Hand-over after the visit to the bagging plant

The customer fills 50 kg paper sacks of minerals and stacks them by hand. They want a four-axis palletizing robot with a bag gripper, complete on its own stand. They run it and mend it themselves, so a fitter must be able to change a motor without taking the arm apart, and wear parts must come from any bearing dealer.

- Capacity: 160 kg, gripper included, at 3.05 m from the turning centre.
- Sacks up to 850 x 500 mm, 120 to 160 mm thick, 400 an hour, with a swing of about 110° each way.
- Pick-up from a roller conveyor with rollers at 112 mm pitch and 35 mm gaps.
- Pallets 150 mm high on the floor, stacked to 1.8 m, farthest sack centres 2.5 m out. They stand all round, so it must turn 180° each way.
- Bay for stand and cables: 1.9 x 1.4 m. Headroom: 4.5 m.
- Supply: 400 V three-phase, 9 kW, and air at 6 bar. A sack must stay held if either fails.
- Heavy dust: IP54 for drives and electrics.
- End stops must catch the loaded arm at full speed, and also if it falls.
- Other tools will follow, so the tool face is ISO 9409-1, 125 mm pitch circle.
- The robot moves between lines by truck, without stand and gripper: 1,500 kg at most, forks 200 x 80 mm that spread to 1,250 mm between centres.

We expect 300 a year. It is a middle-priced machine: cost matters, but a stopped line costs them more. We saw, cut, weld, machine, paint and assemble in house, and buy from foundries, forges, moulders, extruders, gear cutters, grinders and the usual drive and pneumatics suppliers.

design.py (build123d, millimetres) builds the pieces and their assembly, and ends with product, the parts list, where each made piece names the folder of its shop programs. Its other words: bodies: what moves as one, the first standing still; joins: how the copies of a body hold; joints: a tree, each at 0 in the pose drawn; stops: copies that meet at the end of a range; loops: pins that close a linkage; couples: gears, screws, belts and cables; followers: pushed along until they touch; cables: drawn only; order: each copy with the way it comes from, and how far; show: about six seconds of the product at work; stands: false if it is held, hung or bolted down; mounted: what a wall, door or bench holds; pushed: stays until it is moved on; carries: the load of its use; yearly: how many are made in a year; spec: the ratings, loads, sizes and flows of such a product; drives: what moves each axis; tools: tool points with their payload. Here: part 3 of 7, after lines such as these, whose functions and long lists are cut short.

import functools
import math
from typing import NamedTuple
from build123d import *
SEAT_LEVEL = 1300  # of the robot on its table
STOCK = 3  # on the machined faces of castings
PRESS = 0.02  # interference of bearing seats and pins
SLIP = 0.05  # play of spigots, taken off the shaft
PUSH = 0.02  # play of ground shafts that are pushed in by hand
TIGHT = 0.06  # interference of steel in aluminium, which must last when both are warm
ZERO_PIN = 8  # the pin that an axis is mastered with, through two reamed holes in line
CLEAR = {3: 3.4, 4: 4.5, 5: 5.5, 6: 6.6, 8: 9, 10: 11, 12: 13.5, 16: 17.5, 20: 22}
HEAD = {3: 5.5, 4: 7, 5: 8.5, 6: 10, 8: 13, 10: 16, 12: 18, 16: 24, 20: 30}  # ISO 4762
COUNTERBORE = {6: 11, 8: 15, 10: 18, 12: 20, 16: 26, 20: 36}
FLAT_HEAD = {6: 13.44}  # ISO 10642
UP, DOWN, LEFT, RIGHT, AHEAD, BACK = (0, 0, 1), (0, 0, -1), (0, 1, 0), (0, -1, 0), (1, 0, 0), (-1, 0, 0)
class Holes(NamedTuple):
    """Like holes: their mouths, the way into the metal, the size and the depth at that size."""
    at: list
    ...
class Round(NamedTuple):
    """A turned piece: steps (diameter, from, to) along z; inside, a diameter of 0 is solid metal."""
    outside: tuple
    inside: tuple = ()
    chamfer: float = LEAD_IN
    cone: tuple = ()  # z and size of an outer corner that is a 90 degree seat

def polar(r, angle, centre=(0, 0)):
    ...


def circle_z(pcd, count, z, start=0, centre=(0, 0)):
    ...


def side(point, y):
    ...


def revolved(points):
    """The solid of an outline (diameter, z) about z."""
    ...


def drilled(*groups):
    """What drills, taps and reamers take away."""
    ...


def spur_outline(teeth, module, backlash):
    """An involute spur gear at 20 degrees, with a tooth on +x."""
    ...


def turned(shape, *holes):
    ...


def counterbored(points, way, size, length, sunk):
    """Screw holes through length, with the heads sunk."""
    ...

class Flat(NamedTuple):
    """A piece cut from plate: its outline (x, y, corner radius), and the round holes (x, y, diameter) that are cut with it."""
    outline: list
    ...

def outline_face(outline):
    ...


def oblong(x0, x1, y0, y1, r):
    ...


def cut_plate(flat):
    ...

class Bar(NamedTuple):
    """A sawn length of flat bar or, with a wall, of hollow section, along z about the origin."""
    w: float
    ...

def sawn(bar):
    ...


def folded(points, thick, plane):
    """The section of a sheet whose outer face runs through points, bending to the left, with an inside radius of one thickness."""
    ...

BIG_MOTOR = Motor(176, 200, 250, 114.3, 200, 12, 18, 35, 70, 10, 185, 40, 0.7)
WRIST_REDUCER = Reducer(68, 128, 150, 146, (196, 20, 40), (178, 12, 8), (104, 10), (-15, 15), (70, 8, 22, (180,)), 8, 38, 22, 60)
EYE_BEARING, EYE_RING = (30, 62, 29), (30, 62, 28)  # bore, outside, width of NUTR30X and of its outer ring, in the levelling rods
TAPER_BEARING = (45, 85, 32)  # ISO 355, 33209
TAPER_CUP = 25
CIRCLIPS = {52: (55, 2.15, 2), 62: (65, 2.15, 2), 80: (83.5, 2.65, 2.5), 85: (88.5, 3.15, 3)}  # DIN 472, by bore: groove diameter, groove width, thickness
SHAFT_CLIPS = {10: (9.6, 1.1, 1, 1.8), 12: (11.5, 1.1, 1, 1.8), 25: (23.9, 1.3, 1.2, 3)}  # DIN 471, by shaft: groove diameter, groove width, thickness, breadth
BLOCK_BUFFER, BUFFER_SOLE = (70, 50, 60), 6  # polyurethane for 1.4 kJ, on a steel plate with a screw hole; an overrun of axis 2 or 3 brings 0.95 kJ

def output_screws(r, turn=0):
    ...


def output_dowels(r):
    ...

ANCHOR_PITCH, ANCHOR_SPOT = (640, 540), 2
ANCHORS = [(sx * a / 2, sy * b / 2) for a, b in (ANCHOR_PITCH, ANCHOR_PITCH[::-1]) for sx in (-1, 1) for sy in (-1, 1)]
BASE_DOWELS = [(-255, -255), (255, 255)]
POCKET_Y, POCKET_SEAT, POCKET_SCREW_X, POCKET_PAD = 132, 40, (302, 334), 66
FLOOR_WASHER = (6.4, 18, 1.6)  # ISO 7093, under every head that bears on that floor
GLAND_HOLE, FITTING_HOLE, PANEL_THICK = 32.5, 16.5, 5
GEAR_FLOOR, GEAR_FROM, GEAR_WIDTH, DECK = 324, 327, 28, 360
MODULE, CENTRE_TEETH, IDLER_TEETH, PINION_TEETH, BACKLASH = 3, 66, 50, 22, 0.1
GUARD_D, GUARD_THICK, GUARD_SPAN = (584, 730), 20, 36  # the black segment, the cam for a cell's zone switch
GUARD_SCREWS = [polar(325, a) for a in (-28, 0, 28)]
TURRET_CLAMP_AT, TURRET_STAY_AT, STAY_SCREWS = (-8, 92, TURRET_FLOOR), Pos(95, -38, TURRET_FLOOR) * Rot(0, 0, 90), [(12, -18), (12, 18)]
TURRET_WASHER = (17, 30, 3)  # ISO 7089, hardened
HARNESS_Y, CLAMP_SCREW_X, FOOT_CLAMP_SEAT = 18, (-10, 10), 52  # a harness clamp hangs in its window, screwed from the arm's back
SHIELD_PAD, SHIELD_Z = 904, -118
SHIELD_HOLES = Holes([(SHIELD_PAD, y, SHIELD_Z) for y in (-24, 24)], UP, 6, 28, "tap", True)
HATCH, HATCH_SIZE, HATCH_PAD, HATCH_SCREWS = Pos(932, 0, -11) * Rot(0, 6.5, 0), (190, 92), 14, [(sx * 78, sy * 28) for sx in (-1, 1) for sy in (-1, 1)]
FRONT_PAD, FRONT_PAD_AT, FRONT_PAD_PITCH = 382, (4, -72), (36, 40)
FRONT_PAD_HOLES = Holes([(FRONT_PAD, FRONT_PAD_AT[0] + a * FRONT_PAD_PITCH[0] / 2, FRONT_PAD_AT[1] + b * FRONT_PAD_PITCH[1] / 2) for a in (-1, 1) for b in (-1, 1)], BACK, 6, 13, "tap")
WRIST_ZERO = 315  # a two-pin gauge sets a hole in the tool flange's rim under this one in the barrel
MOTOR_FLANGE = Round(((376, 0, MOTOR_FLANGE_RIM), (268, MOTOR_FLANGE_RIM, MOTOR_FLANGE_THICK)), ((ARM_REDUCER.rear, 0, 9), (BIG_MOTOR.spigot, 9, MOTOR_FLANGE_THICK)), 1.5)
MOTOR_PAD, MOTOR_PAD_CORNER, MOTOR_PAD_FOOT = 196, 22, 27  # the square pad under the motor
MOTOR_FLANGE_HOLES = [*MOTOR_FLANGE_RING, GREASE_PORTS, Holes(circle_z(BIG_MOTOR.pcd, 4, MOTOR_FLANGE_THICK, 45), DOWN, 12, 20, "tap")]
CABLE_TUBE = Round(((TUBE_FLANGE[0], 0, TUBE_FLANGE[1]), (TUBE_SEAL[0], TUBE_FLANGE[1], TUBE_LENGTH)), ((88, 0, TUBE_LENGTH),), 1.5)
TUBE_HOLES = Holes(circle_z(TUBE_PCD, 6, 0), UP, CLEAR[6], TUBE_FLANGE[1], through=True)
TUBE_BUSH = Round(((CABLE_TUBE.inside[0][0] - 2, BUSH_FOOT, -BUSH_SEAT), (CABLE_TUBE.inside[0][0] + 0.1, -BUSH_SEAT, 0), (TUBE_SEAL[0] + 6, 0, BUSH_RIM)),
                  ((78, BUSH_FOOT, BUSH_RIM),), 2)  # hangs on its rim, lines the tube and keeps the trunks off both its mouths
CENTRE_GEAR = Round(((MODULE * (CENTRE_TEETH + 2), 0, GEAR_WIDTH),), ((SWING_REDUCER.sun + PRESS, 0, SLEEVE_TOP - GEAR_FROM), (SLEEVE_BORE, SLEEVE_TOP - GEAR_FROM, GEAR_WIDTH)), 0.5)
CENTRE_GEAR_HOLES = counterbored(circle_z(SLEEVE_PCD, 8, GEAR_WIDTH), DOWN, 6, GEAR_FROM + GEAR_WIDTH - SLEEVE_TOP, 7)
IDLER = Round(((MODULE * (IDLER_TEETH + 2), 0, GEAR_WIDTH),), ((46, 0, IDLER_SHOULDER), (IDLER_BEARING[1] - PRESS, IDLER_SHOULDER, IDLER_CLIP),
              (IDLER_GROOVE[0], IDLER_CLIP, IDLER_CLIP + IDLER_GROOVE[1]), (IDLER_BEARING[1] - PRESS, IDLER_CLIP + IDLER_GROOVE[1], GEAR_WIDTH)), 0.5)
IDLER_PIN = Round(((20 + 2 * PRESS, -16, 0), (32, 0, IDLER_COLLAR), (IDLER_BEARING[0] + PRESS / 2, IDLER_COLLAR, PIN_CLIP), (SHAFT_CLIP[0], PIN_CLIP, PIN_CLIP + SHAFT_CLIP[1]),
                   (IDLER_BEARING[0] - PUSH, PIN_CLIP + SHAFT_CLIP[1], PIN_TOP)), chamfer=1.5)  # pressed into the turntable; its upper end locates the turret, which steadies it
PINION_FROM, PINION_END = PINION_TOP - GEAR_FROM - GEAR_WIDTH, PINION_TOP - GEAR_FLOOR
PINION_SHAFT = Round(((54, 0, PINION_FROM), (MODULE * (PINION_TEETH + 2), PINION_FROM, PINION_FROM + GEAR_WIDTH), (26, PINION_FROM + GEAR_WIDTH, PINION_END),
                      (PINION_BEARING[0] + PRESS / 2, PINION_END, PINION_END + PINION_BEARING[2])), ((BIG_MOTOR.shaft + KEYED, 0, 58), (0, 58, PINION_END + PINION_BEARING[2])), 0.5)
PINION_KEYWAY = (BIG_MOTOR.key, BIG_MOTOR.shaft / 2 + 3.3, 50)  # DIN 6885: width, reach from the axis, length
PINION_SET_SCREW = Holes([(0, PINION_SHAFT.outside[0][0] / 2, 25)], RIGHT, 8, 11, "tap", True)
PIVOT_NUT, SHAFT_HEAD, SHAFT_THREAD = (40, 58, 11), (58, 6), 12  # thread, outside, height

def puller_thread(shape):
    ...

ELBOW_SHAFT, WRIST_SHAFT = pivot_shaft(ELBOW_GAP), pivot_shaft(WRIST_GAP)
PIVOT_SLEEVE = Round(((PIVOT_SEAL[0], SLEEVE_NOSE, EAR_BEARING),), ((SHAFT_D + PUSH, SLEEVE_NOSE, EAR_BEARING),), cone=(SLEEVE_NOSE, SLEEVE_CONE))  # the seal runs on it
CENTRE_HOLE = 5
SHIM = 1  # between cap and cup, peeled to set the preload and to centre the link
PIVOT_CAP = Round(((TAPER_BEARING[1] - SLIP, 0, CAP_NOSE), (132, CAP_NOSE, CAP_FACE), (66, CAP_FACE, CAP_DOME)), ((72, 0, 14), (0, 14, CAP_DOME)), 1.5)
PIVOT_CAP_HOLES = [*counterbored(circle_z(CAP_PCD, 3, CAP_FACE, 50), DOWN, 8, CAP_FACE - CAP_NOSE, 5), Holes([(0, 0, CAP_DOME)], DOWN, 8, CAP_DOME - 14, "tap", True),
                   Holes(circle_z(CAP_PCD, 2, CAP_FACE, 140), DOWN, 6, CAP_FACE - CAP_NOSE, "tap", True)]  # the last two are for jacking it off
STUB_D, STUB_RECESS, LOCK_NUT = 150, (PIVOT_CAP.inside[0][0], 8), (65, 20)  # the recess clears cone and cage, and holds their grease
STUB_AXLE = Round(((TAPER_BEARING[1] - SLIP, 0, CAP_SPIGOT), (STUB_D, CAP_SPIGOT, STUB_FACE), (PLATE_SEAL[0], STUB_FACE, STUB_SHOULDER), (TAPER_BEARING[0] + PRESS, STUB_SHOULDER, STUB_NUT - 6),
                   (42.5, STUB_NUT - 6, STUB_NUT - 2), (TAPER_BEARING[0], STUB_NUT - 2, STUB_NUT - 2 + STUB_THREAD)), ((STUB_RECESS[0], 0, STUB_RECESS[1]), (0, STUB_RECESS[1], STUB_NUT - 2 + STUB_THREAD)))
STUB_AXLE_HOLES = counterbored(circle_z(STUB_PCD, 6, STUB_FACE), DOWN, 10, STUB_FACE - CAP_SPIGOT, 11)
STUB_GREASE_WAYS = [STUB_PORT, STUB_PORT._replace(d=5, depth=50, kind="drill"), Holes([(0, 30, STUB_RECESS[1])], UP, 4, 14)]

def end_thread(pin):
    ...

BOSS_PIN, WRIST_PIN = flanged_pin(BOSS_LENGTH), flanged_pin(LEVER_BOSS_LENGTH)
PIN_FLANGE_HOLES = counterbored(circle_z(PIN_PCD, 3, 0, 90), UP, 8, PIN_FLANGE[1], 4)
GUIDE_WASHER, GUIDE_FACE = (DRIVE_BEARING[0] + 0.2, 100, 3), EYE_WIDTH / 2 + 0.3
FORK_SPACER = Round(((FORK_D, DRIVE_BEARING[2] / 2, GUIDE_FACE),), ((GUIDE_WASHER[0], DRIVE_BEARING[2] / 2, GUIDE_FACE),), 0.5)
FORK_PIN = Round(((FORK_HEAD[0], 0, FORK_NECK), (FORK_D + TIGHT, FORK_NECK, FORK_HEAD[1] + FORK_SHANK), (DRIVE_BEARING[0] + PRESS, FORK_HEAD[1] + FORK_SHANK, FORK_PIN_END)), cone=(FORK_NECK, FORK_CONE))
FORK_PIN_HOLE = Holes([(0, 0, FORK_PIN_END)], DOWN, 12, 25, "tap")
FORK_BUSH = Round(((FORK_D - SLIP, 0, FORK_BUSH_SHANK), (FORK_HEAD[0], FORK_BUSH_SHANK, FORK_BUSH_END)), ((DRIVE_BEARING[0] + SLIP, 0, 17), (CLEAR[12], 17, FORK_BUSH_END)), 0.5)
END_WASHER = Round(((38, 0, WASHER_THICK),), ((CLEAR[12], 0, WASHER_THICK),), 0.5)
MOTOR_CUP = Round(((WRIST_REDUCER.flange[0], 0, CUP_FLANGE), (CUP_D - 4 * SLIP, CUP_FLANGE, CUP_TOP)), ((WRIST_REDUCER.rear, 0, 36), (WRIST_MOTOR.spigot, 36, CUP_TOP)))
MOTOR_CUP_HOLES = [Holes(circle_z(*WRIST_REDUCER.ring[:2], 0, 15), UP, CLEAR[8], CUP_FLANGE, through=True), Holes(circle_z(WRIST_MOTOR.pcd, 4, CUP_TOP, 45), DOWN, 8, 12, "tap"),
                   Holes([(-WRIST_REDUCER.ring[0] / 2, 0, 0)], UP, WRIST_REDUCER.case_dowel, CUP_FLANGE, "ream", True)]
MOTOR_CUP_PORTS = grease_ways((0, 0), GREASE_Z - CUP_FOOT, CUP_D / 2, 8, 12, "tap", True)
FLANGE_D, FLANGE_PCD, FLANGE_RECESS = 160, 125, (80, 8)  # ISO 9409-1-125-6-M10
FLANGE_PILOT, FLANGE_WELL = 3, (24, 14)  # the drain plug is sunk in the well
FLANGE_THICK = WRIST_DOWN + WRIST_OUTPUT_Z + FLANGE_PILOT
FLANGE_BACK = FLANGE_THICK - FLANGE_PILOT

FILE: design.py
TOOL_FLANGE = Round(((FLANGE_D, 0, FLANGE_THICK),), ((FLANGE_RECESS[0], 0, FLANGE_RECESS[1]), (FLANGE_WELL[0], FLANGE_RECESS[1], FLANGE_WELL[1]), (0, FLANGE_WELL[1], FLANGE_BACK), (WRIST_REDUCER.nose, FLANGE_BACK, FLANGE_THICK)))
TOOL_SCREWS, TOOL_DOWEL = [polar(FLANGE_PCD / 2, a) for a in range(30, 360, 60)], (FLANGE_PCD / 2, 0)
TOOL_FLANGE_HOLES = [*counterbored([(*p, 0) for p in output_screws(WRIST_REDUCER)], UP, 10, FLANGE_BACK, 11),
                     Holes([(*p, 0) for p in TOOL_SCREWS], UP, 10, 15, "tap"), Holes([(*TOOL_DOWEL, 0)], UP, 10, 10, "ream", under=2)]
FLANGE_DRAIN = Holes([(0, 0, FLANGE_WELL[1])], UP, 8, FLANGE_BACK - FLANGE_WELL[1], "tap", True)
FLANGE_PIN_HOLES = [Holes([(*p, FLANGE_BACK) for p in output_dowels(WRIST_REDUCER)], DOWN, WRIST_REDUCER.dowels[1], 9, "ream"),
                    Holes([(*polar(FLANGE_D / 2, WRIST_ZERO - 90), FLANGE_BACK / 2)], (*polar(-1, WRIST_ZERO - 90), 0), ZERO_PIN, 10, "ream")]


def motor_flange_casting():
    (rim, _, step), (boss, _, top) = MOTOR_FLANGE.outside
    hole, more = BIG_MOTOR.spigot - 2 * STOCK, 2 * STOCK
    with BuildPart() as casting:
        add(revolved([(0, -STOCK), (rim + more, -STOCK), (rim + more - 2, step + STOCK), (boss + more + 8, step + STOCK), (boss + more, MOTOR_PAD_FOOT), (0, MOTOR_PAD_FOOT)]))
        with BuildSketch(Plane.XY.offset(MOTOR_PAD_FOOT)):
            RectangleRounded(MOTOR_PAD, MOTOR_PAD, MOTOR_PAD_CORNER)
        extrude(amount=top + STOCK - MOTOR_PAD_FOOT, taper=8)
        add(revolved([(0, -STOCK), (hole - 2, -STOCK), (hole, top + STOCK), (0, top + STOCK)]), mode=Mode.SUBTRACT)
    return casting.part


def make_motor_flange():
    with BuildPart() as flange:
        add(motor_flange_casting())
        add(turned(MOTOR_FLANGE, *MOTOR_FLANGE_HOLES), mode=Mode.INTERSECT)
    return flange.part


def make_cable_tube():
    return turned(CABLE_TUBE, TUBE_HOLES)


def make_tube_bush():
    return turned(TUBE_BUSH)


def toothed(blank, teeth, start):
    """The blank with the gaps between its teeth cut out."""
    with BuildPart() as gear:
        add(blank)
        gaps = Face(Wire.make_circle(MODULE * teeth)) - spur_outline(teeth, MODULE, BACKLASH)
        extrude(Plane.XY.offset(start) * gaps, amount=GEAR_WIDTH, dir=UP, mode=Mode.SUBTRACT)
    return gear.part


def make_centre_gear():
    return toothed(turned(CENTRE_GEAR, *CENTRE_GEAR_HOLES), CENTRE_TEETH, 0)


def make_idler():
    return toothed(turned(IDLER), IDLER_TEETH, 0)


def make_idler_pin():
    return turned(IDLER_PIN)


def make_pinion_shaft():
    width, reach, length = PINION_KEYWAY
    with BuildPart() as shaft:
        add(toothed(turned(PINION_SHAFT, PINION_SET_SCREW), PINION_TEETH, PINION_FROM))
        Box(reach, width, length, align=(Align.MIN, Align.CENTER, Align.MIN), mode=Mode.SUBTRACT)
    return shaft.part


def centred(shape):
    """A pivot shaft with its puller thread, and the 60 degree centre hole that it is turned and ground on."""
    end = shape.outside[0][1]
    with BuildPart() as shaft:
        add(turned(shape, puller_thread(shape)))
        add(revolved([(0, end), (2 * CENTRE_HOLE * math.tan(math.radians(30)), end), (0, end + CENTRE_HOLE)]), mode=Mode.SUBTRACT)
    return shaft.part


def make_elbow_shaft():
    return centred(ELBOW_SHAFT)


def make_wrist_shaft():
    return centred(WRIST_SHAFT)


def make_pivot_sleeve():
    return turned(PIVOT_SLEEVE)


def make_pivot_cap():
    return turned(PIVOT_CAP, *PIVOT_CAP_HOLES)


def make_stub_axle():
    return turned(STUB_AXLE, *STUB_AXLE_HOLES, *STUB_GREASE_WAYS)


def make_boss_pin():
    return turned(BOSS_PIN, *PIN_FLANGE_HOLES, end_thread(BOSS_PIN))


def make_wrist_pin():
    return turned(WRIST_PIN, *PIN_FLANGE_HOLES, end_thread(WRIST_PIN))


def make_fork_pin():
    return turned(FORK_PIN, FORK_PIN_HOLE)


def make_fork_bush():
    return turned(FORK_BUSH)


def make_fork_spacer():
    return turned(FORK_SPACER)


def make_end_washer():
    return turned(END_WASHER)


def make_motor_cup():
    return turned(MOTOR_CUP, *MOTOR_CUP_HOLES, *MOTOR_CUP_PORTS)


def make_tool_flange():
    return turned(TOOL_FLANGE, *TOOL_FLANGE_HOLES, FLANGE_DRAIN, *FLANGE_PIN_HOLES)


# ---------------------------------------------------------------- covers and brackets
STOP_SEGMENT_HOLES = [Holes([(*p, GUARD_THICK) for p in GUARD_SCREWS], DOWN, CLEAR[10], GUARD_THICK, through=True)]
SHIELD_THICK, SHIELD_HALF, SHIELD_FROM, SHIELD_KNEE, SHIELD_LEG, SHIELD_BEND = 2, 46, SHIELD_PAD - 12, 1012, 85, 45
SHIELD_CURL = (6, 210)  # inside radius and angle of the rolled end that the harness passes over
HARNESS = {"power": (11, 2), "encoder": (7, 20), "user": (7, 11.5), "air 1": (6, -20.5), "air 2": (6, -7.5), "air 3": (6, -14)}  # the lines in the arms, side by side: diameter, y
EARTH_LINE, EARTH_PASS = 26.5, (5, 16, 21)  # and the earth wire beside them; its diameter, y and z where it passes a clamp
CLAMP, CLAMP_LINE, SHIELD_CLAMP = (36, 53, 52), 32, 952  # one holds them on each side of axis 2, of the elbow and of the wrist pivot
USER_THICK, USER_CORNER, USER_RETURN, USER_LOW, USER_HIGH = 3, -142, 80, -38, 36
USER_OUTLINE = [(34, -104, 6), (34, -40, 10), (-34, USER_HIGH, 10), (USER_CORNER + 2 * USER_THICK, USER_HIGH, 0), (USER_CORNER + 2 * USER_THICK, USER_LOW, 0), (-60, USER_LOW, 8), (-26, -104, 6)]
USER_SOCKET_AT = (-96, 0)
AIR_FITTINGS = [(FRONT_PAD - 26, 16), (FRONT_PAD - 26, -18), (FRONT_PAD - 58, 0)]


def segment_outline():
    with BuildSketch() as outline:
        with BuildLine():
            arcs = [ThreePointArc(*(polar(d / 2, a) for a in (-GUARD_SPAN, 0, GUARD_SPAN))) for d in GUARD_D]
            for end in (0, 1):
                Line(arcs[0] @ end, arcs[1] @ end)
        make_face()
    return outline.face()


def make_stop_segment():
    with BuildPart() as segment:
        extrude(segment_outline(), amount=GUARD_THICK, dir=UP)
        add(drilled(*STOP_SEGMENT_HOLES), mode=Mode.SUBTRACT)
    return segment.part


SHIELD_SCREWS = [*SHIELD_HOLES.at, *((SHIELD_CLAMP + x, 0, SHIELD_Z) for x in CLAMP_SCREW_X)]


def make_cable_shield():
    knee = (SHIELD_KNEE, SHIELD_Z - SHIELD_THICK)
    end, (radius, angle) = polar(SHIELD_LEG, SHIELD_BEND, knee), SHIELD_CURL
    with BuildPart() as shield:
        extrude(folded([(SHIELD_FROM, knee[1]), knee, end], SHIELD_THICK, Plane.XZ), amount=SHIELD_HALF, both=True)
        edge = shield.faces().sort_by(Axis((0, 0, 0), side(polar(1, SHIELD_BEND), 0)))[-1]
        revolve(edge, Axis(side(polar(radius, SHIELD_BEND - 90, end), 0), LEFT), angle)
        add(drilled(Holes(SHIELD_SCREWS, DOWN, CLEAR[6], SHIELD_THICK, through=True)), mode=Mode.SUBTRACT)
    return shield.part


HATCH_COVER = Flat(oblong(-HATCH_SIZE[0] / 2, HATCH_SIZE[0] / 2, -HATCH_SIZE[1] / 2, HATCH_SIZE[1] / 2, 30), 3, [(*p, CLEAR[6]) for p in HATCH_SCREWS + [(x, 0) for x in CLAMP_SCREW_X]])


def make_forearm_cover():
    return cut_plate(HATCH_COVER)


class Stay(NamedTuple):
    """A bent strip: its legs (length, heading) from the foot on, and the place of its harness clamp from the end of the last."""
    legs: tuple
    clamp: Location


STAY_WIDTH, STAY_THICK, HANGING = 56, 3, Rot(0, 180, 0)
TURRET_STAY = Stay(((88, 0), (232, 90), (60, 180)), Pos(-28, 0, 0) * HANGING * Rot(0, 0, -90))
NOSE_HOOD = Stay(((46, 0), (56, 35)), Pos(-22, 0, 0) * HANGING)
WRIST_STAY = Stay(((47, 0), (122, 70)), Pos(-22, 0, STAY_THICK))


def stay_corners(stay):
    corners = [(0, 0)]
    for length, heading in stay.legs:
        corners.append(polar(length, heading, corners[-1]))
    return corners


def stay_clamp(stay):
    return Pos(side(stay_corners(stay)[-1], 0)) * Rot(0, -stay.legs[-1][1], 0) * stay.clamp


def bent_stay(stay):
    with BuildPart() as strip:
        extrude(folded(stay_corners(stay), STAY_THICK, Plane.XZ), amount=STAY_WIDTH / 2, both=True)
        with Locations(*STAY_SCREWS, *(stay_clamp(stay) * Pos(x, 0, 0) for x in CLAMP_SCREW_X)):
            Cylinder(CLEAR[6] / 2, 3 * STAY_THICK, mode=Mode.SUBTRACT)
    return strip.part


def make_turret_stay():
    return bent_stay(TURRET_STAY)


def make_nose_hood():
    return bent_stay(NOSE_HOOD)


def make_wrist_stay():
    return bent_stay(WRIST_STAY)


def make_user_bracket():
    front = FRONT_PAD + USER_THICK
    with BuildPart() as bracket:
        extrude(Plane.YZ.offset(FRONT_PAD) * outline_face(USER_OUTLINE), amount=USER_THICK, dir=AHEAD)
        extrude(folded([(front - USER_RETURN, USER_CORNER), (front, USER_CORNER), (front, USER_CORNER + 10)], USER_THICK, Plane.XY.offset(USER_LOW)), amount=USER_HIGH - USER_LOW, dir=UP)
        add(drilled(Holes([*FRONT_PAD_HOLES.at], AHEAD, CLEAR[6], USER_THICK, through=True), Holes([(FRONT_PAD, *USER_SOCKET_AT)], AHEAD, GLAND_HOLE, USER_THICK, through=True),
                    Holes([side(p, USER_CORNER) for p in AIR_FITTINGS], LEFT, FITTING_HOLE, USER_THICK, through=True)), mode=Mode.SUBTRACT)
    return bracket.part


# ---------------------------------------------------------------- fork-lift pockets
POCKET_DEPTH, POCKET_OUT, POCKET_UP, POCKET_FOOT_THICK, STRUT_THICK = 50, 434, 178, 35, 10
POCKET_HEEL, GUSSET_STAND, STRUT_TOP = 286, 50, 260  # the foot runs on under the gusset, so that strut and gusset stand on it as one tee
POCKET_RING = Bar(250, 110, POCKET_DEPTH, 8)
POCKET_FOOT_X, POCKET_FOOT_TOP = (POCKET_HEEL + POCKET_OUT + GUSSET_STAND) / 2, POCKET_SEAT + POCKET_FOOT_THICK
POCKET_FOOT = Bar(POCKET_DEPTH, POCKET_FOOT_THICK, POCKET_OUT + GUSSET_STAND - POCKET_HEEL, 0,
                  [Holes([(0, POCKET_FOOT_THICK / 2, x - POCKET_FOOT_X) for x in POCKET_SCREW_X], RIGHT, CLEAR[12], POCKET_FOOT_THICK, through=True)])
POCKET_STRUT = Bar(STRUT_THICK, POCKET_DEPTH, STRUT_TOP - POCKET_FOOT_TOP)
POCKET_GUSSET = Flat([(0, 0, 0), (0, POCKET_FOOT_TOP - POCKET_UP, 0), (GUSSET_STAND, POCKET_FOOT_TOP - POCKET_UP, 0), (232, -12, 0), (232, 0, 0)], 10, [(68, -46, 50)])
EYE_ROD, EYE_BEND, EYE_SLOPE, EYE_FOOT, EYE_LEG, EYE_OUT = 14, 22, 62, 16, 44, 160


def make_pocket_ring():
    return sawn(POCKET_RING)

def make_pocket_foot():
    return sawn(POCKET_FOOT)


def make_pocket_strut():
    return sawn(POCKET_STRUT)


def make_pocket_gusset():
    return cut_plate(POCKET_GUSSET)


EYE_MOVES = [(EYE_FOOT, EYE_SLOPE), (EYE_LEG, -2 * EYE_SLOPE), (EYE_LEG, EYE_SLOPE), (EYE_FOOT, 0)]  # feed, then bend
EYE_HALF = EYE_FOOT + 2 * EYE_BEND * math.sin(math.radians(EYE_SLOPE)) + EYE_LEG * math.cos(math.radians(EYE_SLOPE))


def bent_rod(d, radius, moves):
    """A rod that starts at the origin along x and bends in the plane XY."""
    with BuildPart() as rod:
        with BuildLine() as path:
            at, way = Vector(0, 0), Vector(1, 0)
            for feed, angle in moves:
                at = Line(at, at + way * feed) @ 1
                if angle:
                    arc = JernArc(at, way, radius, angle)
                    at, way = arc @ 1, arc % 1
        with BuildSketch(Plane.YZ):
            Circle(d / 2)
        sweep(path=path.line)
    return rod.part


def make_lifting_eye():
    return bent_rod(EYE_ROD, EYE_BEND, EYE_MOVES)


# ---------------------------------------------------------------- table and junction box
TABLE_LEFT, TABLE_RIGHT, TABLE_HALF, TABLE_PLATE = -625, 1000, 550, 20
# The robot stands on four pads, which pass through the plate onto two beams and are faced in one plane once the table is welded
SEAT_AT, SEAT_SQUARE, SEAT_STOCK, SEAT_THICK, SEAT_PROUD = sum(ANCHOR_PITCH) / 4, 130, 50, 46, 5
SEATS = [(sx * SEAT_AT, sy * SEAT_AT) for sx in (-1, 1) for sy in (-1, 1)]
SEAT_BLANK = Bar(SEAT_SQUARE, SEAT_STOCK, SEAT_SQUARE)
SEAT_FACE = SEAT_THICK - SEAT_STOCK / 2
SEAT_HOLES = [Holes([(y - SEAT_AT, SEAT_FACE, x - SEAT_AT) for x, y in points if x > 0 < y], RIGHT, 20, depth, kind) for points, depth, kind in ((ANCHORS, 30, "tap"), (BASE_DOWELS, 19, "ream"))]
TABLE_TOP = SEAT_LEVEL - SEAT_PROUD
BEAM_W, BEAM_H, LEG_WIDTHS, LEG_DEPTH, LEG_WALLS, RAIL, RAIL_WALL, RAIL_Z, SOLE = 80, 120, (60, 120), 120, (8, 10), 50, 6, 575, 20
BEAM_Y, LEG_Y, LEG_X, CROSS_X = TABLE_HALF - BEAM_W / 2, TABLE_HALF - LEG_DEPTH / 2, (-495, 630), (-495, -170, 170, 630)
BRACE_Z = (95, 505)  # each side has a diagonal under its rail, which keeps the table's twist above 20 Hz with the loaded arm stretched out
BOX_AT, BOX_HALF, BOX_DEPTH, BOX_HEIGHT, BOX_SHEET, DOOR_LIP = (730, 305), 178, 200, 264, 2, 24
BOX_SCREWS = [(x, y) for x in (-80, 120) for y in (-60, 50)]
BOX_PORTS, BOX_PORT_Y = (228, 178, 128), 10  # power, signals, air
DOOR_SCREW_Z, DOOR_SCREW_Y = (50, 214), -BOX_DEPTH / 2 + 12
BOARD, BOARD_THICK, BOARD_CORNER, BOARD_Z, BOARD_INSET, STANDOFF = (130, 94), 1.6, 3, 72, 5, 10
BOARD_PLUGS = ((-40, 12), (40, 12))  # to the robot, from the cabinet
BUTTON_PLUGS = [(x, -36) for x in (-39, -13, 13, 39)]
BUTTON_X, BUTTON_Z, BUTTON_D, BUTTON_BACK = -125, (210, 160, 110, 60), 22, 32  # the brake release buttons of axes 1 to 4, outside on the back wall
BOARD_HOLES = [(sx * (BOARD[0] / 2 - BOARD_INSET), sy * (BOARD[1] / 2 - BOARD_INSET)) for sx in (-1, 1) for sy in (-1, 1)]
TABLE_EARTH = Holes([(-330, 440, TABLE_PLATE)], DOWN, 6, 10, "tap")
TABLE_SHEET = Flat(oblong(TABLE_LEFT, TABLE_RIGHT, -TABLE_HALF, TABLE_HALF, 10), TABLE_PLATE, [],
                   [Holes([(BOX_AT[0] + x, BOX_AT[1] + y, TABLE_PLATE) for x, y in BOX_SCREWS], DOWN, 8, TABLE_PLATE, "tap", True), TABLE_EARTH],
                   [oblong(*(c + s * (SEAT_SQUARE + 1) / 2 for c in seat for s in (-1, 1)), 1.5) for seat in SEATS])
SEAT_BEAM = Bar(BEAM_H, BEAM_W, 2 * BEAM_Y - BEAM_W, 6)
LONG_BEAM, CROSS_BEAM = Bar(BEAM_W, BEAM_H, TABLE_RIGHT - TABLE_LEFT, 6), Bar(BEAM_W, BEAM_H, 2 * BEAM_Y - BEAM_W, 6)
TABLE_LEG, TABLE_POST = (Bar(w, LEG_DEPTH, TABLE_TOP - TABLE_PLATE - BEAM_H - SOLE, wall) for w, wall in zip(LEG_WIDTHS, LEG_WALLS))
LONG_RAIL, CROSS_RAIL = Bar(RAIL, RAIL, LEG_X[1] - LEG_X[0] - sum(LEG_WIDTHS) / 2, RAIL_WALL), Bar(RAIL, RAIL, 2 * LEG_Y - LEG_DEPTH, RAIL_WALL)
RAIL_MIDDLE = LEG_X[0] + (LEG_WIDTHS[0] + LONG_RAIL.length) / 2
SOLE_PLATE = Flat(oblong(-115, 115, -115, 115, 12), SOLE, [], [Holes([(sx * 85, sy * 85, SOLE) for sx in (-1, 1) for sy in (-1, 1)], DOWN, CLEAR[20], SOLE, through=True)])  # for M20 floor anchors


def brace_slope(rail):
    return math.degrees(math.atan2(BRACE_Z[1] - BRACE_Z[0], rail.length))


def brace_bar(rail):
    return rail._replace(length=math.hypot(BRACE_Z[1] - BRACE_Z[0], rail.length))


def mitred_brace(rail):
    """The diagonal under this rail, of the same section, mitred to the legs."""
    bar, lean = brace_bar(rail), polar(1, brace_slope(rail))
    with BuildPart() as brace:
        add(sawn(bar._replace(length=bar.length + 2 * bar.w)))
        for s in (1, -1):
            split(bisect_by=Plane(origin=(0, 0, s * bar.length / 2), z_dir=(s * lean[1], 0, -s * lean[0])))
    return brace.part


def make_table_plate():
    return cut_plate(TABLE_SHEET)


def make_long_beam():
    return sawn(LONG_BEAM)


def make_cross_beam():
    return sawn(CROSS_BEAM)


def make_seat_beam():
    return sawn(SEAT_BEAM)


def make_seat_pad():
    with BuildPart() as pad:
        add(sawn(SEAT_BLANK))
        split(bisect_by=Plane.XZ.offset(-SEAT_FACE))
        add(drilled(*SEAT_HOLES), mode=Mode.SUBTRACT)
    return pad.part


def make_table_leg():
    return sawn(TABLE_LEG)


def make_table_post():
    return sawn(TABLE_POST)


def make_long_brace():
    return mitred_brace(LONG_RAIL)


def make_cross_brace():
    return mitred_brace(CROSS_RAIL)


def make_long_rail():
    return sawn(LONG_RAIL)


def make_cross_rail():
    return sawn(CROSS_RAIL)


def make_sole_plate():
    return cut_plate(SOLE_PLATE)


STANDOFF_HOLES = Holes([(x, BOX_DEPTH / 2, BOARD_Z + y) for x, y in BOARD_HOLES], RIGHT, 4.2, BOX_SHEET, through=True)
CLINCH = {4: (5.4, 7.9, 2), 6: (8.7, 11, 4)}  # self-clinching nuts: hole, body, height
DOOR_HOLES = [Holes([(s * BOX_HALF, DOOR_SCREW_Y, z) for z in DOOR_SCREW_Z], (-s, 0, 0), CLINCH[4][0], BOX_SHEET, through=True) for s in (1, -1)]
BOX_EARTH = Holes([(100, BOX_DEPTH / 2, 190)], RIGHT, CLINCH[6][0], BOX_SHEET, through=True)
BUTTON_HOLES = Holes([(BUTTON_X, BOX_DEPTH / 2, z) for z in BUTTON_Z], RIGHT, BUTTON_D + 0.5, BOX_SHEET, through=True)


def make_junction_box():  # its four corner seams are welded shut before it is coated
    t, back = BOX_SHEET, BOX_DEPTH / 2
    with BuildPart() as box:
        extrude(folded([(BOX_HALF, -back), (BOX_HALF, back), (-BOX_HALF, back), (-BOX_HALF, -back)], t, Plane.XY.offset(2 * t)), amount=BOX_HEIGHT - 4 * t, dir=UP)
        extrude(folded([(-back, 0), (back, 0), (back, BOX_HEIGHT), (-back, BOX_HEIGHT)], t, Plane.YZ), amount=BOX_HALF - 2 * t, both=True)
        add(drilled(Holes([(*p, 0) for p in BOX_SCREWS], UP, CLEAR[8], t, through=True), *DOOR_HOLES, STANDOFF_HOLES, BOX_EARTH, BUTTON_HOLES,
                    *(Holes([(s * BOX_HALF, BOX_PORT_Y, z) for z in BOX_PORTS], (-s, 0, 0), GLAND_HOLE, t, through=True) for s in (1, -1))), mode=Mode.SUBTRACT)
    return box.part


DOOR_HALF, DOOR_FRONT = BOX_HALF + BOX_SHEET, -BOX_DEPTH / 2 - 2 * BOX_SHEET


def make_box_door():
    with BuildPart() as door:
        extrude(folded([(-DOOR_HALF, DOOR_FRONT + DOOR_LIP), (-DOOR_HALF, DOOR_FRONT), (DOOR_HALF, DOOR_FRONT), (DOOR_HALF, DOOR_FRONT + DOOR_LIP)], BOX_SHEET, Plane.XY.offset(1)), amount=BOX_HEIGHT - 1, dir=UP)
        add(drilled(*(Holes(h.at, tuple(-w for w in h.way), CLEAR[4], BOX_SHEET, through=True) for h in DOOR_HOLES)), mode=Mode.SUBTRACT)
    return door.part


def make_brake_board():
    return cut_plate(Flat(oblong(-BOARD[0] / 2, BOARD[0] / 2, -BOARD[1] / 2, BOARD[1] / 2, BOARD_CORNER), BOARD_THICK, [(*p, 3.2) for p in BOARD_HOLES]))


# ---------------------------------------------------------------- bag gripper, from the tool flange's face; its jaws hinge along x
ADAPTER, CROSS_BAR_Y, CROSS_BAR_H, CROSS_BAR_W, SIDE_X, SIDE_THICK, SIDE_HALF, SIDE_FOOT = 12, 95, 60, 25, 162, 12, 115, -230
BAR_TOP_SCREW_X, BAR_END_Z, VALVE_SCREWS = 120, (-27, -57), [(132, -30), (132, -55)]
RAIL_W, RAIL_H, RAIL_HALF, RAIL_MID = 40, 80, 390, -186
RAIL_X = SIDE_X - RAIL_W / 2
JAW_Y, BLOCK_HEIGHT, BLOCK_PITCH, BLOCK_FOOT, JAW_SHAFT_D, JAW_SHAFT_MIDDLE, JAW_SHAFT_HALF = 270, 32, 90, 10, 25, 40, 224
JAW_Z = RAIL_MID - RAIL_H / 2 - BLOCK_HEIGHT
CYLINDER_Z, TRUNNION_Y, CYLINDER_PIN_Y, CYLINDER_STROKE, TRUNNION_X, JAW_ARM_THICK = -130, 330, 60, 85, 39, 12
# Each cylinder turns a toggle, whose links push the jaw shut. With the rod right out the knee stands past centre, so the load holds the piston on its end cap and the jaws stay shut without air
JAW_LEVER_LENGTH, JAW_LEVER_SLOPE, LINK_LENGTH, LINK_SLOPE, TOGGLE_ARM, PAST_CENTRE = 75, 64, 90, 5, 45, 8
LEVER_PIN = polar(JAW_LEVER_LENGTH, JAW_LEVER_SLOPE, (-JAW_Y, JAW_Z))
KNEE_PIN = polar(LINK_LENGTH, LINK_SLOPE, LEVER_PIN)
TOGGLE_PIN = polar(TOGGLE_ARM, LINK_SLOPE - PAST_CENTRE, KNEE_PIN)
LEVER_THICK, LINK_PIN_D, LINK_BUSH_D, TOGGLE_BUSH, LINK_PLAY = 12, 12, 16, 30, 0.3
LUG_THICK, END_BAR_Y, END_SCREW_Y = 12, 360, (-15, 15)
LUG_X = (TOGGLE_BUSH + LUG_THICK) / 2 + LINK_PLAY
FORK_END_PIN_D, FORK_END_WIDTH = 10, 22.6  # the fork end passes between the lugs with its pin and circlips
LINK_GRIP, TOGGLE_GRIP, PIN_END = 23, 55, 2.5  # hinge pins: the length between their two circlips, and at each end
COMB_Z, COMB_EDGE, FINGER_D, FINGER_PITCH, FINGER_TOP, FINGER_DROP, FINGER_REACH, FINGER_BEND = (-348, -434), 50, 18, 112, -333, 402, 210, 40
FINGER_X, FINGER_PIN = [k * FINGER_PITCH for k in (-1.5, -0.5, 0.5, 1.5)], 5  # the fingers pass through both bars and are pinned in the upper one, so that no weld carries the bag
JAW_ARM_X = JAW_SHAFT_HALF - 1 - JAW_ARM_THICK / 2
GUIDE_TOP, GUIDE_BODY, GUIDE_PLATE, GUIDE_STROKE, POST_Y, PAD_TOP, PAD_RUBBER = -30, (48, 116, 150), 12, 100, 25, -490, 20
GUIDE_SCREWS = [(sy * POST_Y, z) for sy in (-1, 1) for z in (-60, -136)]
GUIDE_X, POST_TOP = SIDE_X + SIDE_THICK + GUIDE_BODY[0] / 2, GUIDE_TOP - GUIDE_BODY[2] - 2 - GUIDE_PLATE
SENSOR_ARM_Z, SENSOR_SCREWS, DOUBLER_SCREWS = (-80, -120), [(492, -52), (492, -77)], [(235, -106), (325, -106), (415, -106)]
PILOT_RING = Round(((FLANGE_RECESS[0] - PRESS, 0, ADAPTER + 6),), ((64, 0, ADAPTER + 6),))  # centres the gripper in the tool flange
ADAPTER_BORE = Holes([(0, 0, ADAPTER)], DOWN, FLANGE_RECESS[0] - PRESS - TIGHT, ADAPTER, "ream", True)
ADAPTER_PLATE = Flat(oblong(-SIDE_X - SIDE_THICK, SIDE_X + SIDE_THICK, -SIDE_HALF, SIDE_HALF, 6), ADAPTER, [(0, 0, FLANGE_RECESS[0] - 0.8)], [
    ADAPTER_BORE,
    Holes([(*p, ADAPTER) for p in TOOL_SCREWS], DOWN, CLEAR[10], ADAPTER, through=True), Holes([(*TOOL_DOWEL, ADAPTER)], DOWN, 10, ADAPTER, "ream", True),
    Holes([(sx * BAR_TOP_SCREW_X, sy * CROSS_BAR_Y, ADAPTER) for sx in (-1, 1) for sy in (-1, 1)], DOWN, CLEAR[8], ADAPTER, through=True)])
LUG_SCREW_HOLES = counterbored([(0, CROSS_BAR_H / 2, s * LUG_X) for s in (-1, 1)], RIGHT, 6, CROSS_BAR_H, 23)
CROSS_BAR_Z = -ADAPTER - CROSS_BAR_H / 2
CROSS_BAR = Bar(CROSS_BAR_W, CROSS_BAR_H, 2 * SIDE_X, 0, [
    Holes([(0, CROSS_BAR_H / 2, s * BAR_TOP_SCREW_X) for s in (-1, 1)], RIGHT, 8, 16, "tap"),
    *(Holes([(0, z - CROSS_BAR_Z, s * SIDE_X) for z in BAR_END_Z], (0, 0, -s), 8, 16, "tap") for s in (1, -1)),
    Holes([(-CROSS_BAR_W / 2, z - CROSS_BAR_Z, x) for x, z in VALVE_SCREWS], AHEAD, 6, 13, "tap"), *LUG_SCREW_HOLES])
SIDE_PLATE = Flat(oblong(-SIDE_HALF, SIDE_HALF, SIDE_FOOT, -ADAPTER, 4), SIDE_THICK, [(0, -105, 30)], [
    Holes([(s * CROSS_BAR_Y, z, SIDE_THICK) for s in (-1, 1) for z in (*BAR_END_Z, RAIL_MID)], DOWN, CLEAR[8], SIDE_THICK, through=True),
    Holes([(*p, SIDE_THICK) for p in GUIDE_SCREWS], DOWN, 8, SIDE_THICK, "tap", True), Holes([(-SIDE_HALF, z, SIDE_THICK / 2) for z in SENSOR_ARM_Z], AHEAD, 6, 14, "tap")])
RAIL_ROOMS = [oblong(-14, 14, s * 19 - 11, s * 19 + 11, 0) for s in (1, -1)]
RAIL_OUTLINE = [(sx * x, sx * y) for sx in (1, -1) for x, y in ((20, -40), (20, -23), (17, -23), (17, -17), (20, -17), (20, 17), (17, 17), (17, 23), (20, 23), (20, 40))]
RAIL_HOLES = [Holes([(RAIL_W / 2, 0, s * CROSS_BAR_Y) for s in (-1, 1)], BACK, 8, 18, "tap"),
              Holes([(0, -RAIL_H / 2, s * y) for s in (-1, 1) for y in (JAW_Y - BLOCK_PITCH / 2, JAW_Y + BLOCK_PITCH / 2, *(END_BAR_Y + dy for dy in END_SCREW_Y))], LEFT, 8, 10, "tap", True)]
LUG_TOP, RAIL_UNDER = -ADAPTER - CROSS_BAR_H, RAIL_MID - RAIL_H / 2
CYLINDER_LUG = Flat([(-120, LUG_TOP, 3), (-120, -203, 17), (120, -203, 17), (120, LUG_TOP, 3)], LUG_THICK, [],
                    [Holes([(s * TOGGLE_PIN[0], TOGGLE_PIN[1], LUG_THICK) for s in (-1, 1)], DOWN, LINK_PIN_D, LUG_THICK, "ream", True),
                     Holes([(s * CROSS_BAR_Y, LUG_TOP, LUG_THICK / 2) for s in (-1, 1)], RIGHT, 6, 16, "tap")], [oblong(-80, 80, -172, -96, 15)])
END_BAR = Bar(60, 20, 2 * SIDE_X, 0, [Holes([(y, -10, s * RAIL_X) for s in (-1, 1) for y in END_SCREW_Y], LEFT, CLEAR[8], 20, through=True)])
TRUNNION_BRACKET = Flat([(-END_BAR_Y - 26, RAIL_UNDER, 0), (-END_BAR_Y + 26, RAIL_UNDER, 0), (22 - TRUNNION_Y, CYLINDER_Z + 17, 14), (-14 - TRUNNION_Y, CYLINDER_Z + 17, 14)], 8, [],
                        [Holes([(-TRUNNION_Y, CYLINDER_Z, 8)], DOWN, 10.03, 8, "ream", True)])
JAW_LEVER = Flat([(-32, -36, 30), (JAW_LEVER_LENGTH + 16, -15, 13), (JAW_LEVER_LENGTH + 16, 15, 13), (-32, 36, 30)], LEVER_THICK, [(0, 0, JAW_SHAFT_MIDDLE + 0.3)],
                 [Holes([(JAW_LEVER_LENGTH, 0, LEVER_THICK)], DOWN, LINK_BUSH_D, LEVER_THICK, "ream", True)])
TOGGLE = Flat([(-163, -167, 14), (-163, -198, 14), (-93, -203, 20), (-42, -127, 11), (-62, -112, 11), (-108, -167, 12)], LEVER_THICK, [],
              [Holes([(*p, LEVER_THICK) for p in (KNEE_PIN, TOGGLE_PIN)], DOWN, LINK_BUSH_D, LEVER_THICK, "ream", True), Holes([(-CYLINDER_PIN_Y, CYLINDER_Z, LEVER_THICK)], DOWN, FORK_END_PIN_D, LEVER_THICK, "ream", True)])
JAW_LINK = Flat(oblong(-13, LINK_LENGTH + 13, -13, 13, 12), 5, [], [Holes([(x, 0, 5) for x in (0, LINK_LENGTH)], DOWN, LINK_PIN_D, 5, "ream", True)])
JAW_PIN = 8
SPRING_PINS = {5: (1, 1.1), 8: (1.5, 2)}  # ISO 8752, by diameter: wall, length of the chamfer
JAW_ARM = Flat([(-24, 24, 20), (-24, -30, 10), (-COMB_EDGE, -68, 10), (-COMB_EDGE, COMB_Z[1] - JAW_Z - 22, 5), (28 - COMB_EDGE, COMB_Z[1] - JAW_Z - 22, 5), (24, -24, 10), (24, 24, 20)], JAW_ARM_THICK, [], [
    Holes([(0, 0, JAW_ARM_THICK)], DOWN, JAW_SHAFT_D, JAW_ARM_THICK, "ream", True), Holes([(-24, 0, JAW_ARM_THICK / 2)], AHEAD, JAW_PIN, 48, "ream", True),
    Holes([(-COMB_EDGE, z - JAW_Z, JAW_ARM_THICK / 2) for z in COMB_Z], AHEAD, 6, 18, "tap")])
INSERT_HALF = 13
JAW_SHOULDER = RAIL_X - INSERT_HALF
JAW_SHAFT = Round(((JAW_SHAFT_D - SLIP, -JAW_SHAFT_HALF, -JAW_SHOULDER), (JAW_SHAFT_MIDDLE, -JAW_SHOULDER, JAW_SHOULDER), (JAW_SHAFT_D - SLIP, JAW_SHOULDER, JAW_SHAFT_HALF)))
JAW_SHAFT_HOLES = Holes([(-JAW_SHAFT_D / 2, 0, s * JAW_ARM_X) for s in (-1, 1)], AHEAD, JAW_PIN, JAW_SHAFT_D, "ream", True)
COMB_W, COMB_H = 40, 20
COMB_BAR = Bar(COMB_W, COMB_H, 570, 0, [Holes([(-COMB_W / 2, 0, s * JAW_ARM_X) for s in (-1, 1)], AHEAD, CLEAR[6], COMB_W, through=True),
                                        Holes([(-COMB_W / 2, 0, x) for x in FINGER_X], AHEAD, FINGER_PIN, COMB_W, "ream", True),
                                        Holes([(0, COMB_H / 2, x) for x in FINGER_X], RIGHT, FINGER_D + 0.03, COMB_H, "ream", True)])
FINGER_Y = JAW_Y + COMB_EDGE + COMB_W / 2
FINGER_HOLE = Holes([(FINGER_TOP - COMB_Z[0], -FINGER_D / 2, 0)], LEFT, FINGER_PIN + 0.1, FINGER_D, through=True)
FINGER_MOVES = [(FINGER_DROP, 90), (FINGER_REACH, 0)]
POST_D, POST_LENGTH = 20, POST_TOP - PAD_TOP
POST_HOLES = [Holes([(0, 0, 0)], UP, 8, 16, "tap"), Holes([(0, 0, POST_LENGTH)], DOWN, 8, 16, "tap")]
POSTS = [(sx * GUIDE_X, sy * POST_Y) for sx in (-1, 1) for sy in (-1, 1)]
KEY_WAY = 18  # through which the pad's screws are reached
PRESS_PAD = Bar(240, 70, 440, 4, [Holes([(y, 35, x) for x, y in POSTS], RIGHT, CLEAR[8], 4, through=True), Holes([(y, -35, x) for x, y in POSTS], LEFT, KEY_WAY, 4, through=True)])
PAD_FACING = Flat(oblong(-220, 220, -112, 112, 10), PAD_RUBBER, [(*p, KEY_WAY) for p in POSTS])
SENSOR_ARM = Flat([(SIDE_X - 2, -24, 4), (SIDE_X - 2, -134, 4), (300, -134, 60), (365, -120, 60), (440, -152, 30), (506, -152, 8), (506, -30, 8), (455, -58, 80), (390, -80, 150), (280, -78, 80), (226, -24, 20)], 5,
                  [(SIDE_X + SIDE_THICK / 2, z, CLEAR[6]) for z in SENSOR_ARM_Z], [Holes([(*p, 5) for p in SENSOR_SCREWS + DOUBLER_SCREWS], DOWN, 4, 5, "tap", True)], [oblong(208, 222, -64, -38, 5)])
SENSOR_DOUBLER = Flat([(215, -84, 3), (215, -128, 3), (300, -128, 60), (365, -115, 60), (428, -132, 3), (428, -84, 3)], 3, [(*p, CLEAR[4]) for p in DOUBLER_SCREWS])


def make_adapter_plate():
    return cut_plate(ADAPTER_PLATE)


def make_pilot_ring():
    return turned(PILOT_RING)


def make_cross_bar():
    return sawn(CROSS_BAR)


def make_side_plate():
    return cut_plate(SIDE_PLATE)


def make_gripper_rail():
    with BuildPart() as rail:
        with BuildSketch():
            Polygon(*RAIL_OUTLINE, align=None)
            for room in RAIL_ROOMS:
                add(outline_face(room), mode=Mode.SUBTRACT)
        extrude(amount=RAIL_HALF, both=True)
        add(drilled(*RAIL_HOLES), mode=Mode.SUBTRACT)
    return rail.part


def make_cylinder_lug():
    return cut_plate(CYLINDER_LUG)


def make_end_bar():
    return sawn(END_BAR)


def make_trunnion_bracket():
    return cut_plate(TRUNNION_BRACKET)


def make_toggle():
    return cut_plate(TOGGLE)


def make_jaw_link():
    return cut_plate(JAW_LINK)


def make_jaw_shaft():
    return turned(JAW_SHAFT, JAW_SHAFT_HOLES)


def make_jaw_lever():
    return cut_plate(JAW_LEVER)


def make_jaw_arm():
    return cut_plate(JAW_ARM)


def make_comb_bar():
    return sawn(COMB_BAR)


def make_finger():
    with BuildPart() as finger:
        add(bent_rod(FINGER_D, FINGER_BEND, FINGER_MOVES))
        add(drilled(FINGER_HOLE), mode=Mode.SUBTRACT)
    return finger.part


def make_pad_post():
    with BuildPart() as post:
        Cylinder(POST_D / 2, POST_LENGTH, align=(Align.CENTER, Align.CENTER, Align.MIN))
        add(drilled(*POST_HOLES), mode=Mode.SUBTRACT)
    return post.part


def make_press_pad():
    return sawn(PRESS_PAD)


def make_pad_facing():
    return cut_plate(PAD_FACING)


def make_sensor_arm():
    return cut_plate(SENSOR_ARM)


def make_sensor_doubler():
    return cut_plate(SENSOR_DOUBLER)


# ---------------------------------------------------------------- bought parts
def solid_of(*outlines, holes=()):
    """Outlines (diameter, z) revolved about z, less holes."""
    with BuildPart() as part:
        for outline in outlines:
            add(revolved(outline))
        if holes:
            add(drilled(*holes), mode=Mode.SUBTRACT)
    return part.part


def ring(bore, outside, z0, z1):
    return [(bore, z0), (outside, z0), (outside, z1), (bore, z1)]


@functools.cache
def make_cap_screw(size, length):  # ISO 4762
    head, key = HEAD[size], {3: 2.5, 4: 3, 5: 4, 6: 5, 8: 6, 10: 8, 12: 10, 16: 14, 20: 17}[size]
    with BuildPart() as screw:
        add(revolved([(0, -length), (size - 1, -length), (size, 0.5 - length), (size, 0), (head, 0), (head, 0.9 * size), (head - 0.2 * size, size), (0, size)]))
        with BuildSketch(Plane.XY.offset(size)):
            RegularPolygon(key / 2, 6, major_radius=False)
        extrude(amount=-0.55 * size, mode=Mode.SUBTRACT)
    return screw.part


def make_flat_screw(size, length):  # ISO 10642
    head = FLAT_HEAD[size]
    with BuildPart() as screw:
        add(revolved([(0, -length), (size - 1, -length), (size, 0.5 - length), (size, (size - head) / 2), (head, 0), (0, 0)]))
        with BuildSketch():
            RegularPolygon(size / 3, 6, major_radius=False)
        extrude(amount=-0.4 * size, mode=Mode.SUBTRACT)
    return screw.part


@functools.cache
def make_set_screw(size, length):  # ISO 4026
    with BuildPart() as screw:
        add(revolved([(0, -length), (size - 1.2, -length), (size, 0.6 - length), (size, 0), (0, 0)]))
        with BuildSketch():
            RegularPolygon(size / 4, 6, major_radius=False)
        extrude(amount=-0.6 * size, mode=Mode.SUBTRACT)
    return screw.part


@functools.cache
def make_dowel(d, length):  # ISO 2338
    return solid_of([(0, 0), (0.8 * d, 0), (d, d / 10), (d, length - d / 10), (0.8 * d, length), (0, length)])


@functools.cache
def make_spring_pin(d, length):  # ISO 8752, as it sits in its hole
    wall, chamfer = SPRING_PINS[d]
    bore, tip = d - 2 * wall, d - wall / 2
    with BuildPart() as pin:
        add(revolved([(bore, 0), (tip, 0), (d + PRESS, chamfer), (d + PRESS, length - chamfer), (tip, length), (bore, length)]))
        with Locations((d / 2, 0, length / 2)):
            Box(d, wall / 2, length, mode=Mode.SUBTRACT)
    return pin.part


@functools.cache
def make_hinge_pin(d, grip):  # with a DIN 471 groove at each end; its middle is on z = 0
    groove, width, *_ = SHAFT_CLIPS[d]
    seat, collar, end = grip / 2, grip / 2 + width, grip / 2 + PIN_END
    return turned(Round(((d, -end, -collar), (groove, -collar, -seat), (d + PRESS / 2, -seat, seat), (groove, seat, collar), (d, collar, end)), chamfer=0.4))


def make_relieved_pin(d, shank, head):  # diamond pin; its head stands on z = 0 and bears only along y
    with BuildPart() as pin:
        add(revolved([(0, -shank), (d - 2, -shank), (d + PRESS, 1 - shank), (d + PRESS, 0), (d - PUSH, 0), (d - PUSH, head - 3), (d - 3, head), (0, head)]))
        with BuildSketch():
            Circle(d)
            Polygon((0, 0.7 * d), (-0.4 * d, 0), (0, -0.7 * d), (0.4 * d, 0), align=None, mode=Mode.SUBTRACT)
        extrude(amount=head, mode=Mode.SUBTRACT)
    return pin.part


def make_floor_washer():
    return solid_of(ring(*FLOOR_WASHER[:2], 0, FLOOR_WASHER[2]))


def make_turret_washer():
    return solid_of(ring(*TURRET_WASHER[:2], 0, TURRET_WASHER[2]))


def make_o_ring(bore):
    with BuildPart() as seal:
        Torus(bore / 2 + 1.5, 1.5)
    return seal.part


def make_lip_seal(size):  # DIN 3760, its open side up
    shaft, outside, width = size
    return solid_of([(shaft + 3, 0), (outside, 0), (outside, width), (outside - 4, width), (outside - 4, 2.5), (shaft + 5, 2.5), (shaft + 4, width - 1), (shaft, width - 2), (shaft, width - 3.5)])


def make_circlip(bore):  # DIN 472
    with BuildPart() as clip:
        add(revolved(ring(bore - 7, CIRCLIPS[bore][0], 0, CIRCLIPS[bore][2])))
        with Locations((bore / 2, 0, 0)):
            Box(20, 12, 10, mode=Mode.SUBTRACT)
    return clip.part


@functools.cache
def make_shaft_circlip(d):  # DIN 471
    groove, _, thick, breadth = SHAFT_CLIPS[d]
    with BuildPart() as clip:
        add(revolved(ring(groove, groove + 2 * breadth, 0, thick)))
        with Locations((groove / 2, 0, 0)):
            Box(4 * breadth, round(d / 6), 10, mode=Mode.SUBTRACT)
    return clip.part


def make_inner_ring(size):
    bore, outside, width = size
    race = bore + 0.38 * (outside - bore)
    return solid_of([(bore, 0), (race, 0), (race + 0.2 * (outside - bore), width / 2), (race, width), (bore, width)])


def make_eye_inner_ring():  # with its side washers
    bore, _, width = EYE_BEARING
    with BuildPart() as inner:
        add(revolved(ring(bore, 42, 0, width)))
        add(make_inner_ring(EYE_RING).moved(Pos(0, 0, (width - EYE_RING[2]) / 2)))
    return inner.part


def make_outer_ring(size):
    bore, outside, width = size
    race, seal = bore + 0.38 * (outside - bore) + 0.1, bore + 0.7 * (outside - bore)
    rise = 0.2 * (outside - bore)
    return solid_of([(outside, 0), (outside, width), (seal, width), (seal, width - 0.5), (race + rise / width, width - 0.5), (race + rise, width / 2), (race + rise / width, 0.5), (seal, 0.5), (seal, 0)])


def make_taper_cone():
    bore, _, width = TAPER_BEARING
    return solid_of([(bore, 1.5), (bore + 3, 0), (72, 0), (72 - 0.4 * width, width), (bore, width)])


def make_taper_cup():
    _, outside, width = TAPER_BEARING
    return solid_of([(72.1 - 0.4 * (width - TAPER_CUP), width - TAPER_CUP), (outside, width - TAPER_CUP), (outside, width), (72.1 - 0.4 * width, width)])


def make_shim():
    return solid_of(ring(73, TAPER_BEARING[1] - 0.5, 0, SHIM))


def make_lock_nut():  # turned and locked from its face
    outside, height = LOCK_NUT
    return solid_of(ring(TAPER_BEARING[0], outside, 0, height), holes=[Holes(circle_z(55, 4, height), DOWN, 5, 7), Holes(circle_z(55, 3, height, 45), DOWN, 3, 3, "spot")])


def make_pivot_nut():  # slotted, with a locking insert
    bore, outside, height = PIVOT_NUT
    with BuildPart() as nut:
        add(revolved(ring(bore, outside, 0, height)))
        with PolarLocations(outside / 2, 4):
            Box(5, 6, 3 * height, mode=Mode.SUBTRACT)
    return nut.part


def make_guide_washer():
    return solid_of(ring(*GUIDE_WASHER[:2], 0, GUIDE_WASHER[2]))


def make_round_buffer(d, height, stud):
    size, length = stud
    return solid_of([(0, -length), (size - 1, -length), (size, 0.5 - length), (size, 0), (d, 0), (d, height - 3), (d - 6, height), (0, height)])


def make_block_buffer():
    length, width, height = BLOCK_BUFFER
    with BuildPart() as block:
        with BuildSketch():
            RectangleRounded(length, width, 4)
        extrude(amount=height)
        chamfer(block.edges().group_by(Axis.Z)[-1], 2)
        with Locations((0, 0, height)):
            CounterBoreHole(CLEAR[10] / 2, COUNTERBORE[10] / 2, height - BUFFER_SOLE)
    return block.part


def hex_fitting(across, height, *outlines, bore=0):
    """A hexagon on z = 0 with round parts above and below it."""
    with BuildPart() as fitting:
        with BuildSketch():
            RegularPolygon(across / 2, 6, major_radius=False)
        extrude(amount=height)
        for outline in outlines:
            add(revolved(outline))
        if bore:
            Hole(bore / 2)
    return fitting.part


def make_grease_nipple():  # DIN 71412, M8
    return hex_fitting(10, 4, ring(0, 8, -7, 0), [(0, 4), (5, 4), (5, 7), (6.5, 9), (4, 12), (0, 12)])


EXTENSION, CELL_BACK = 36, -52
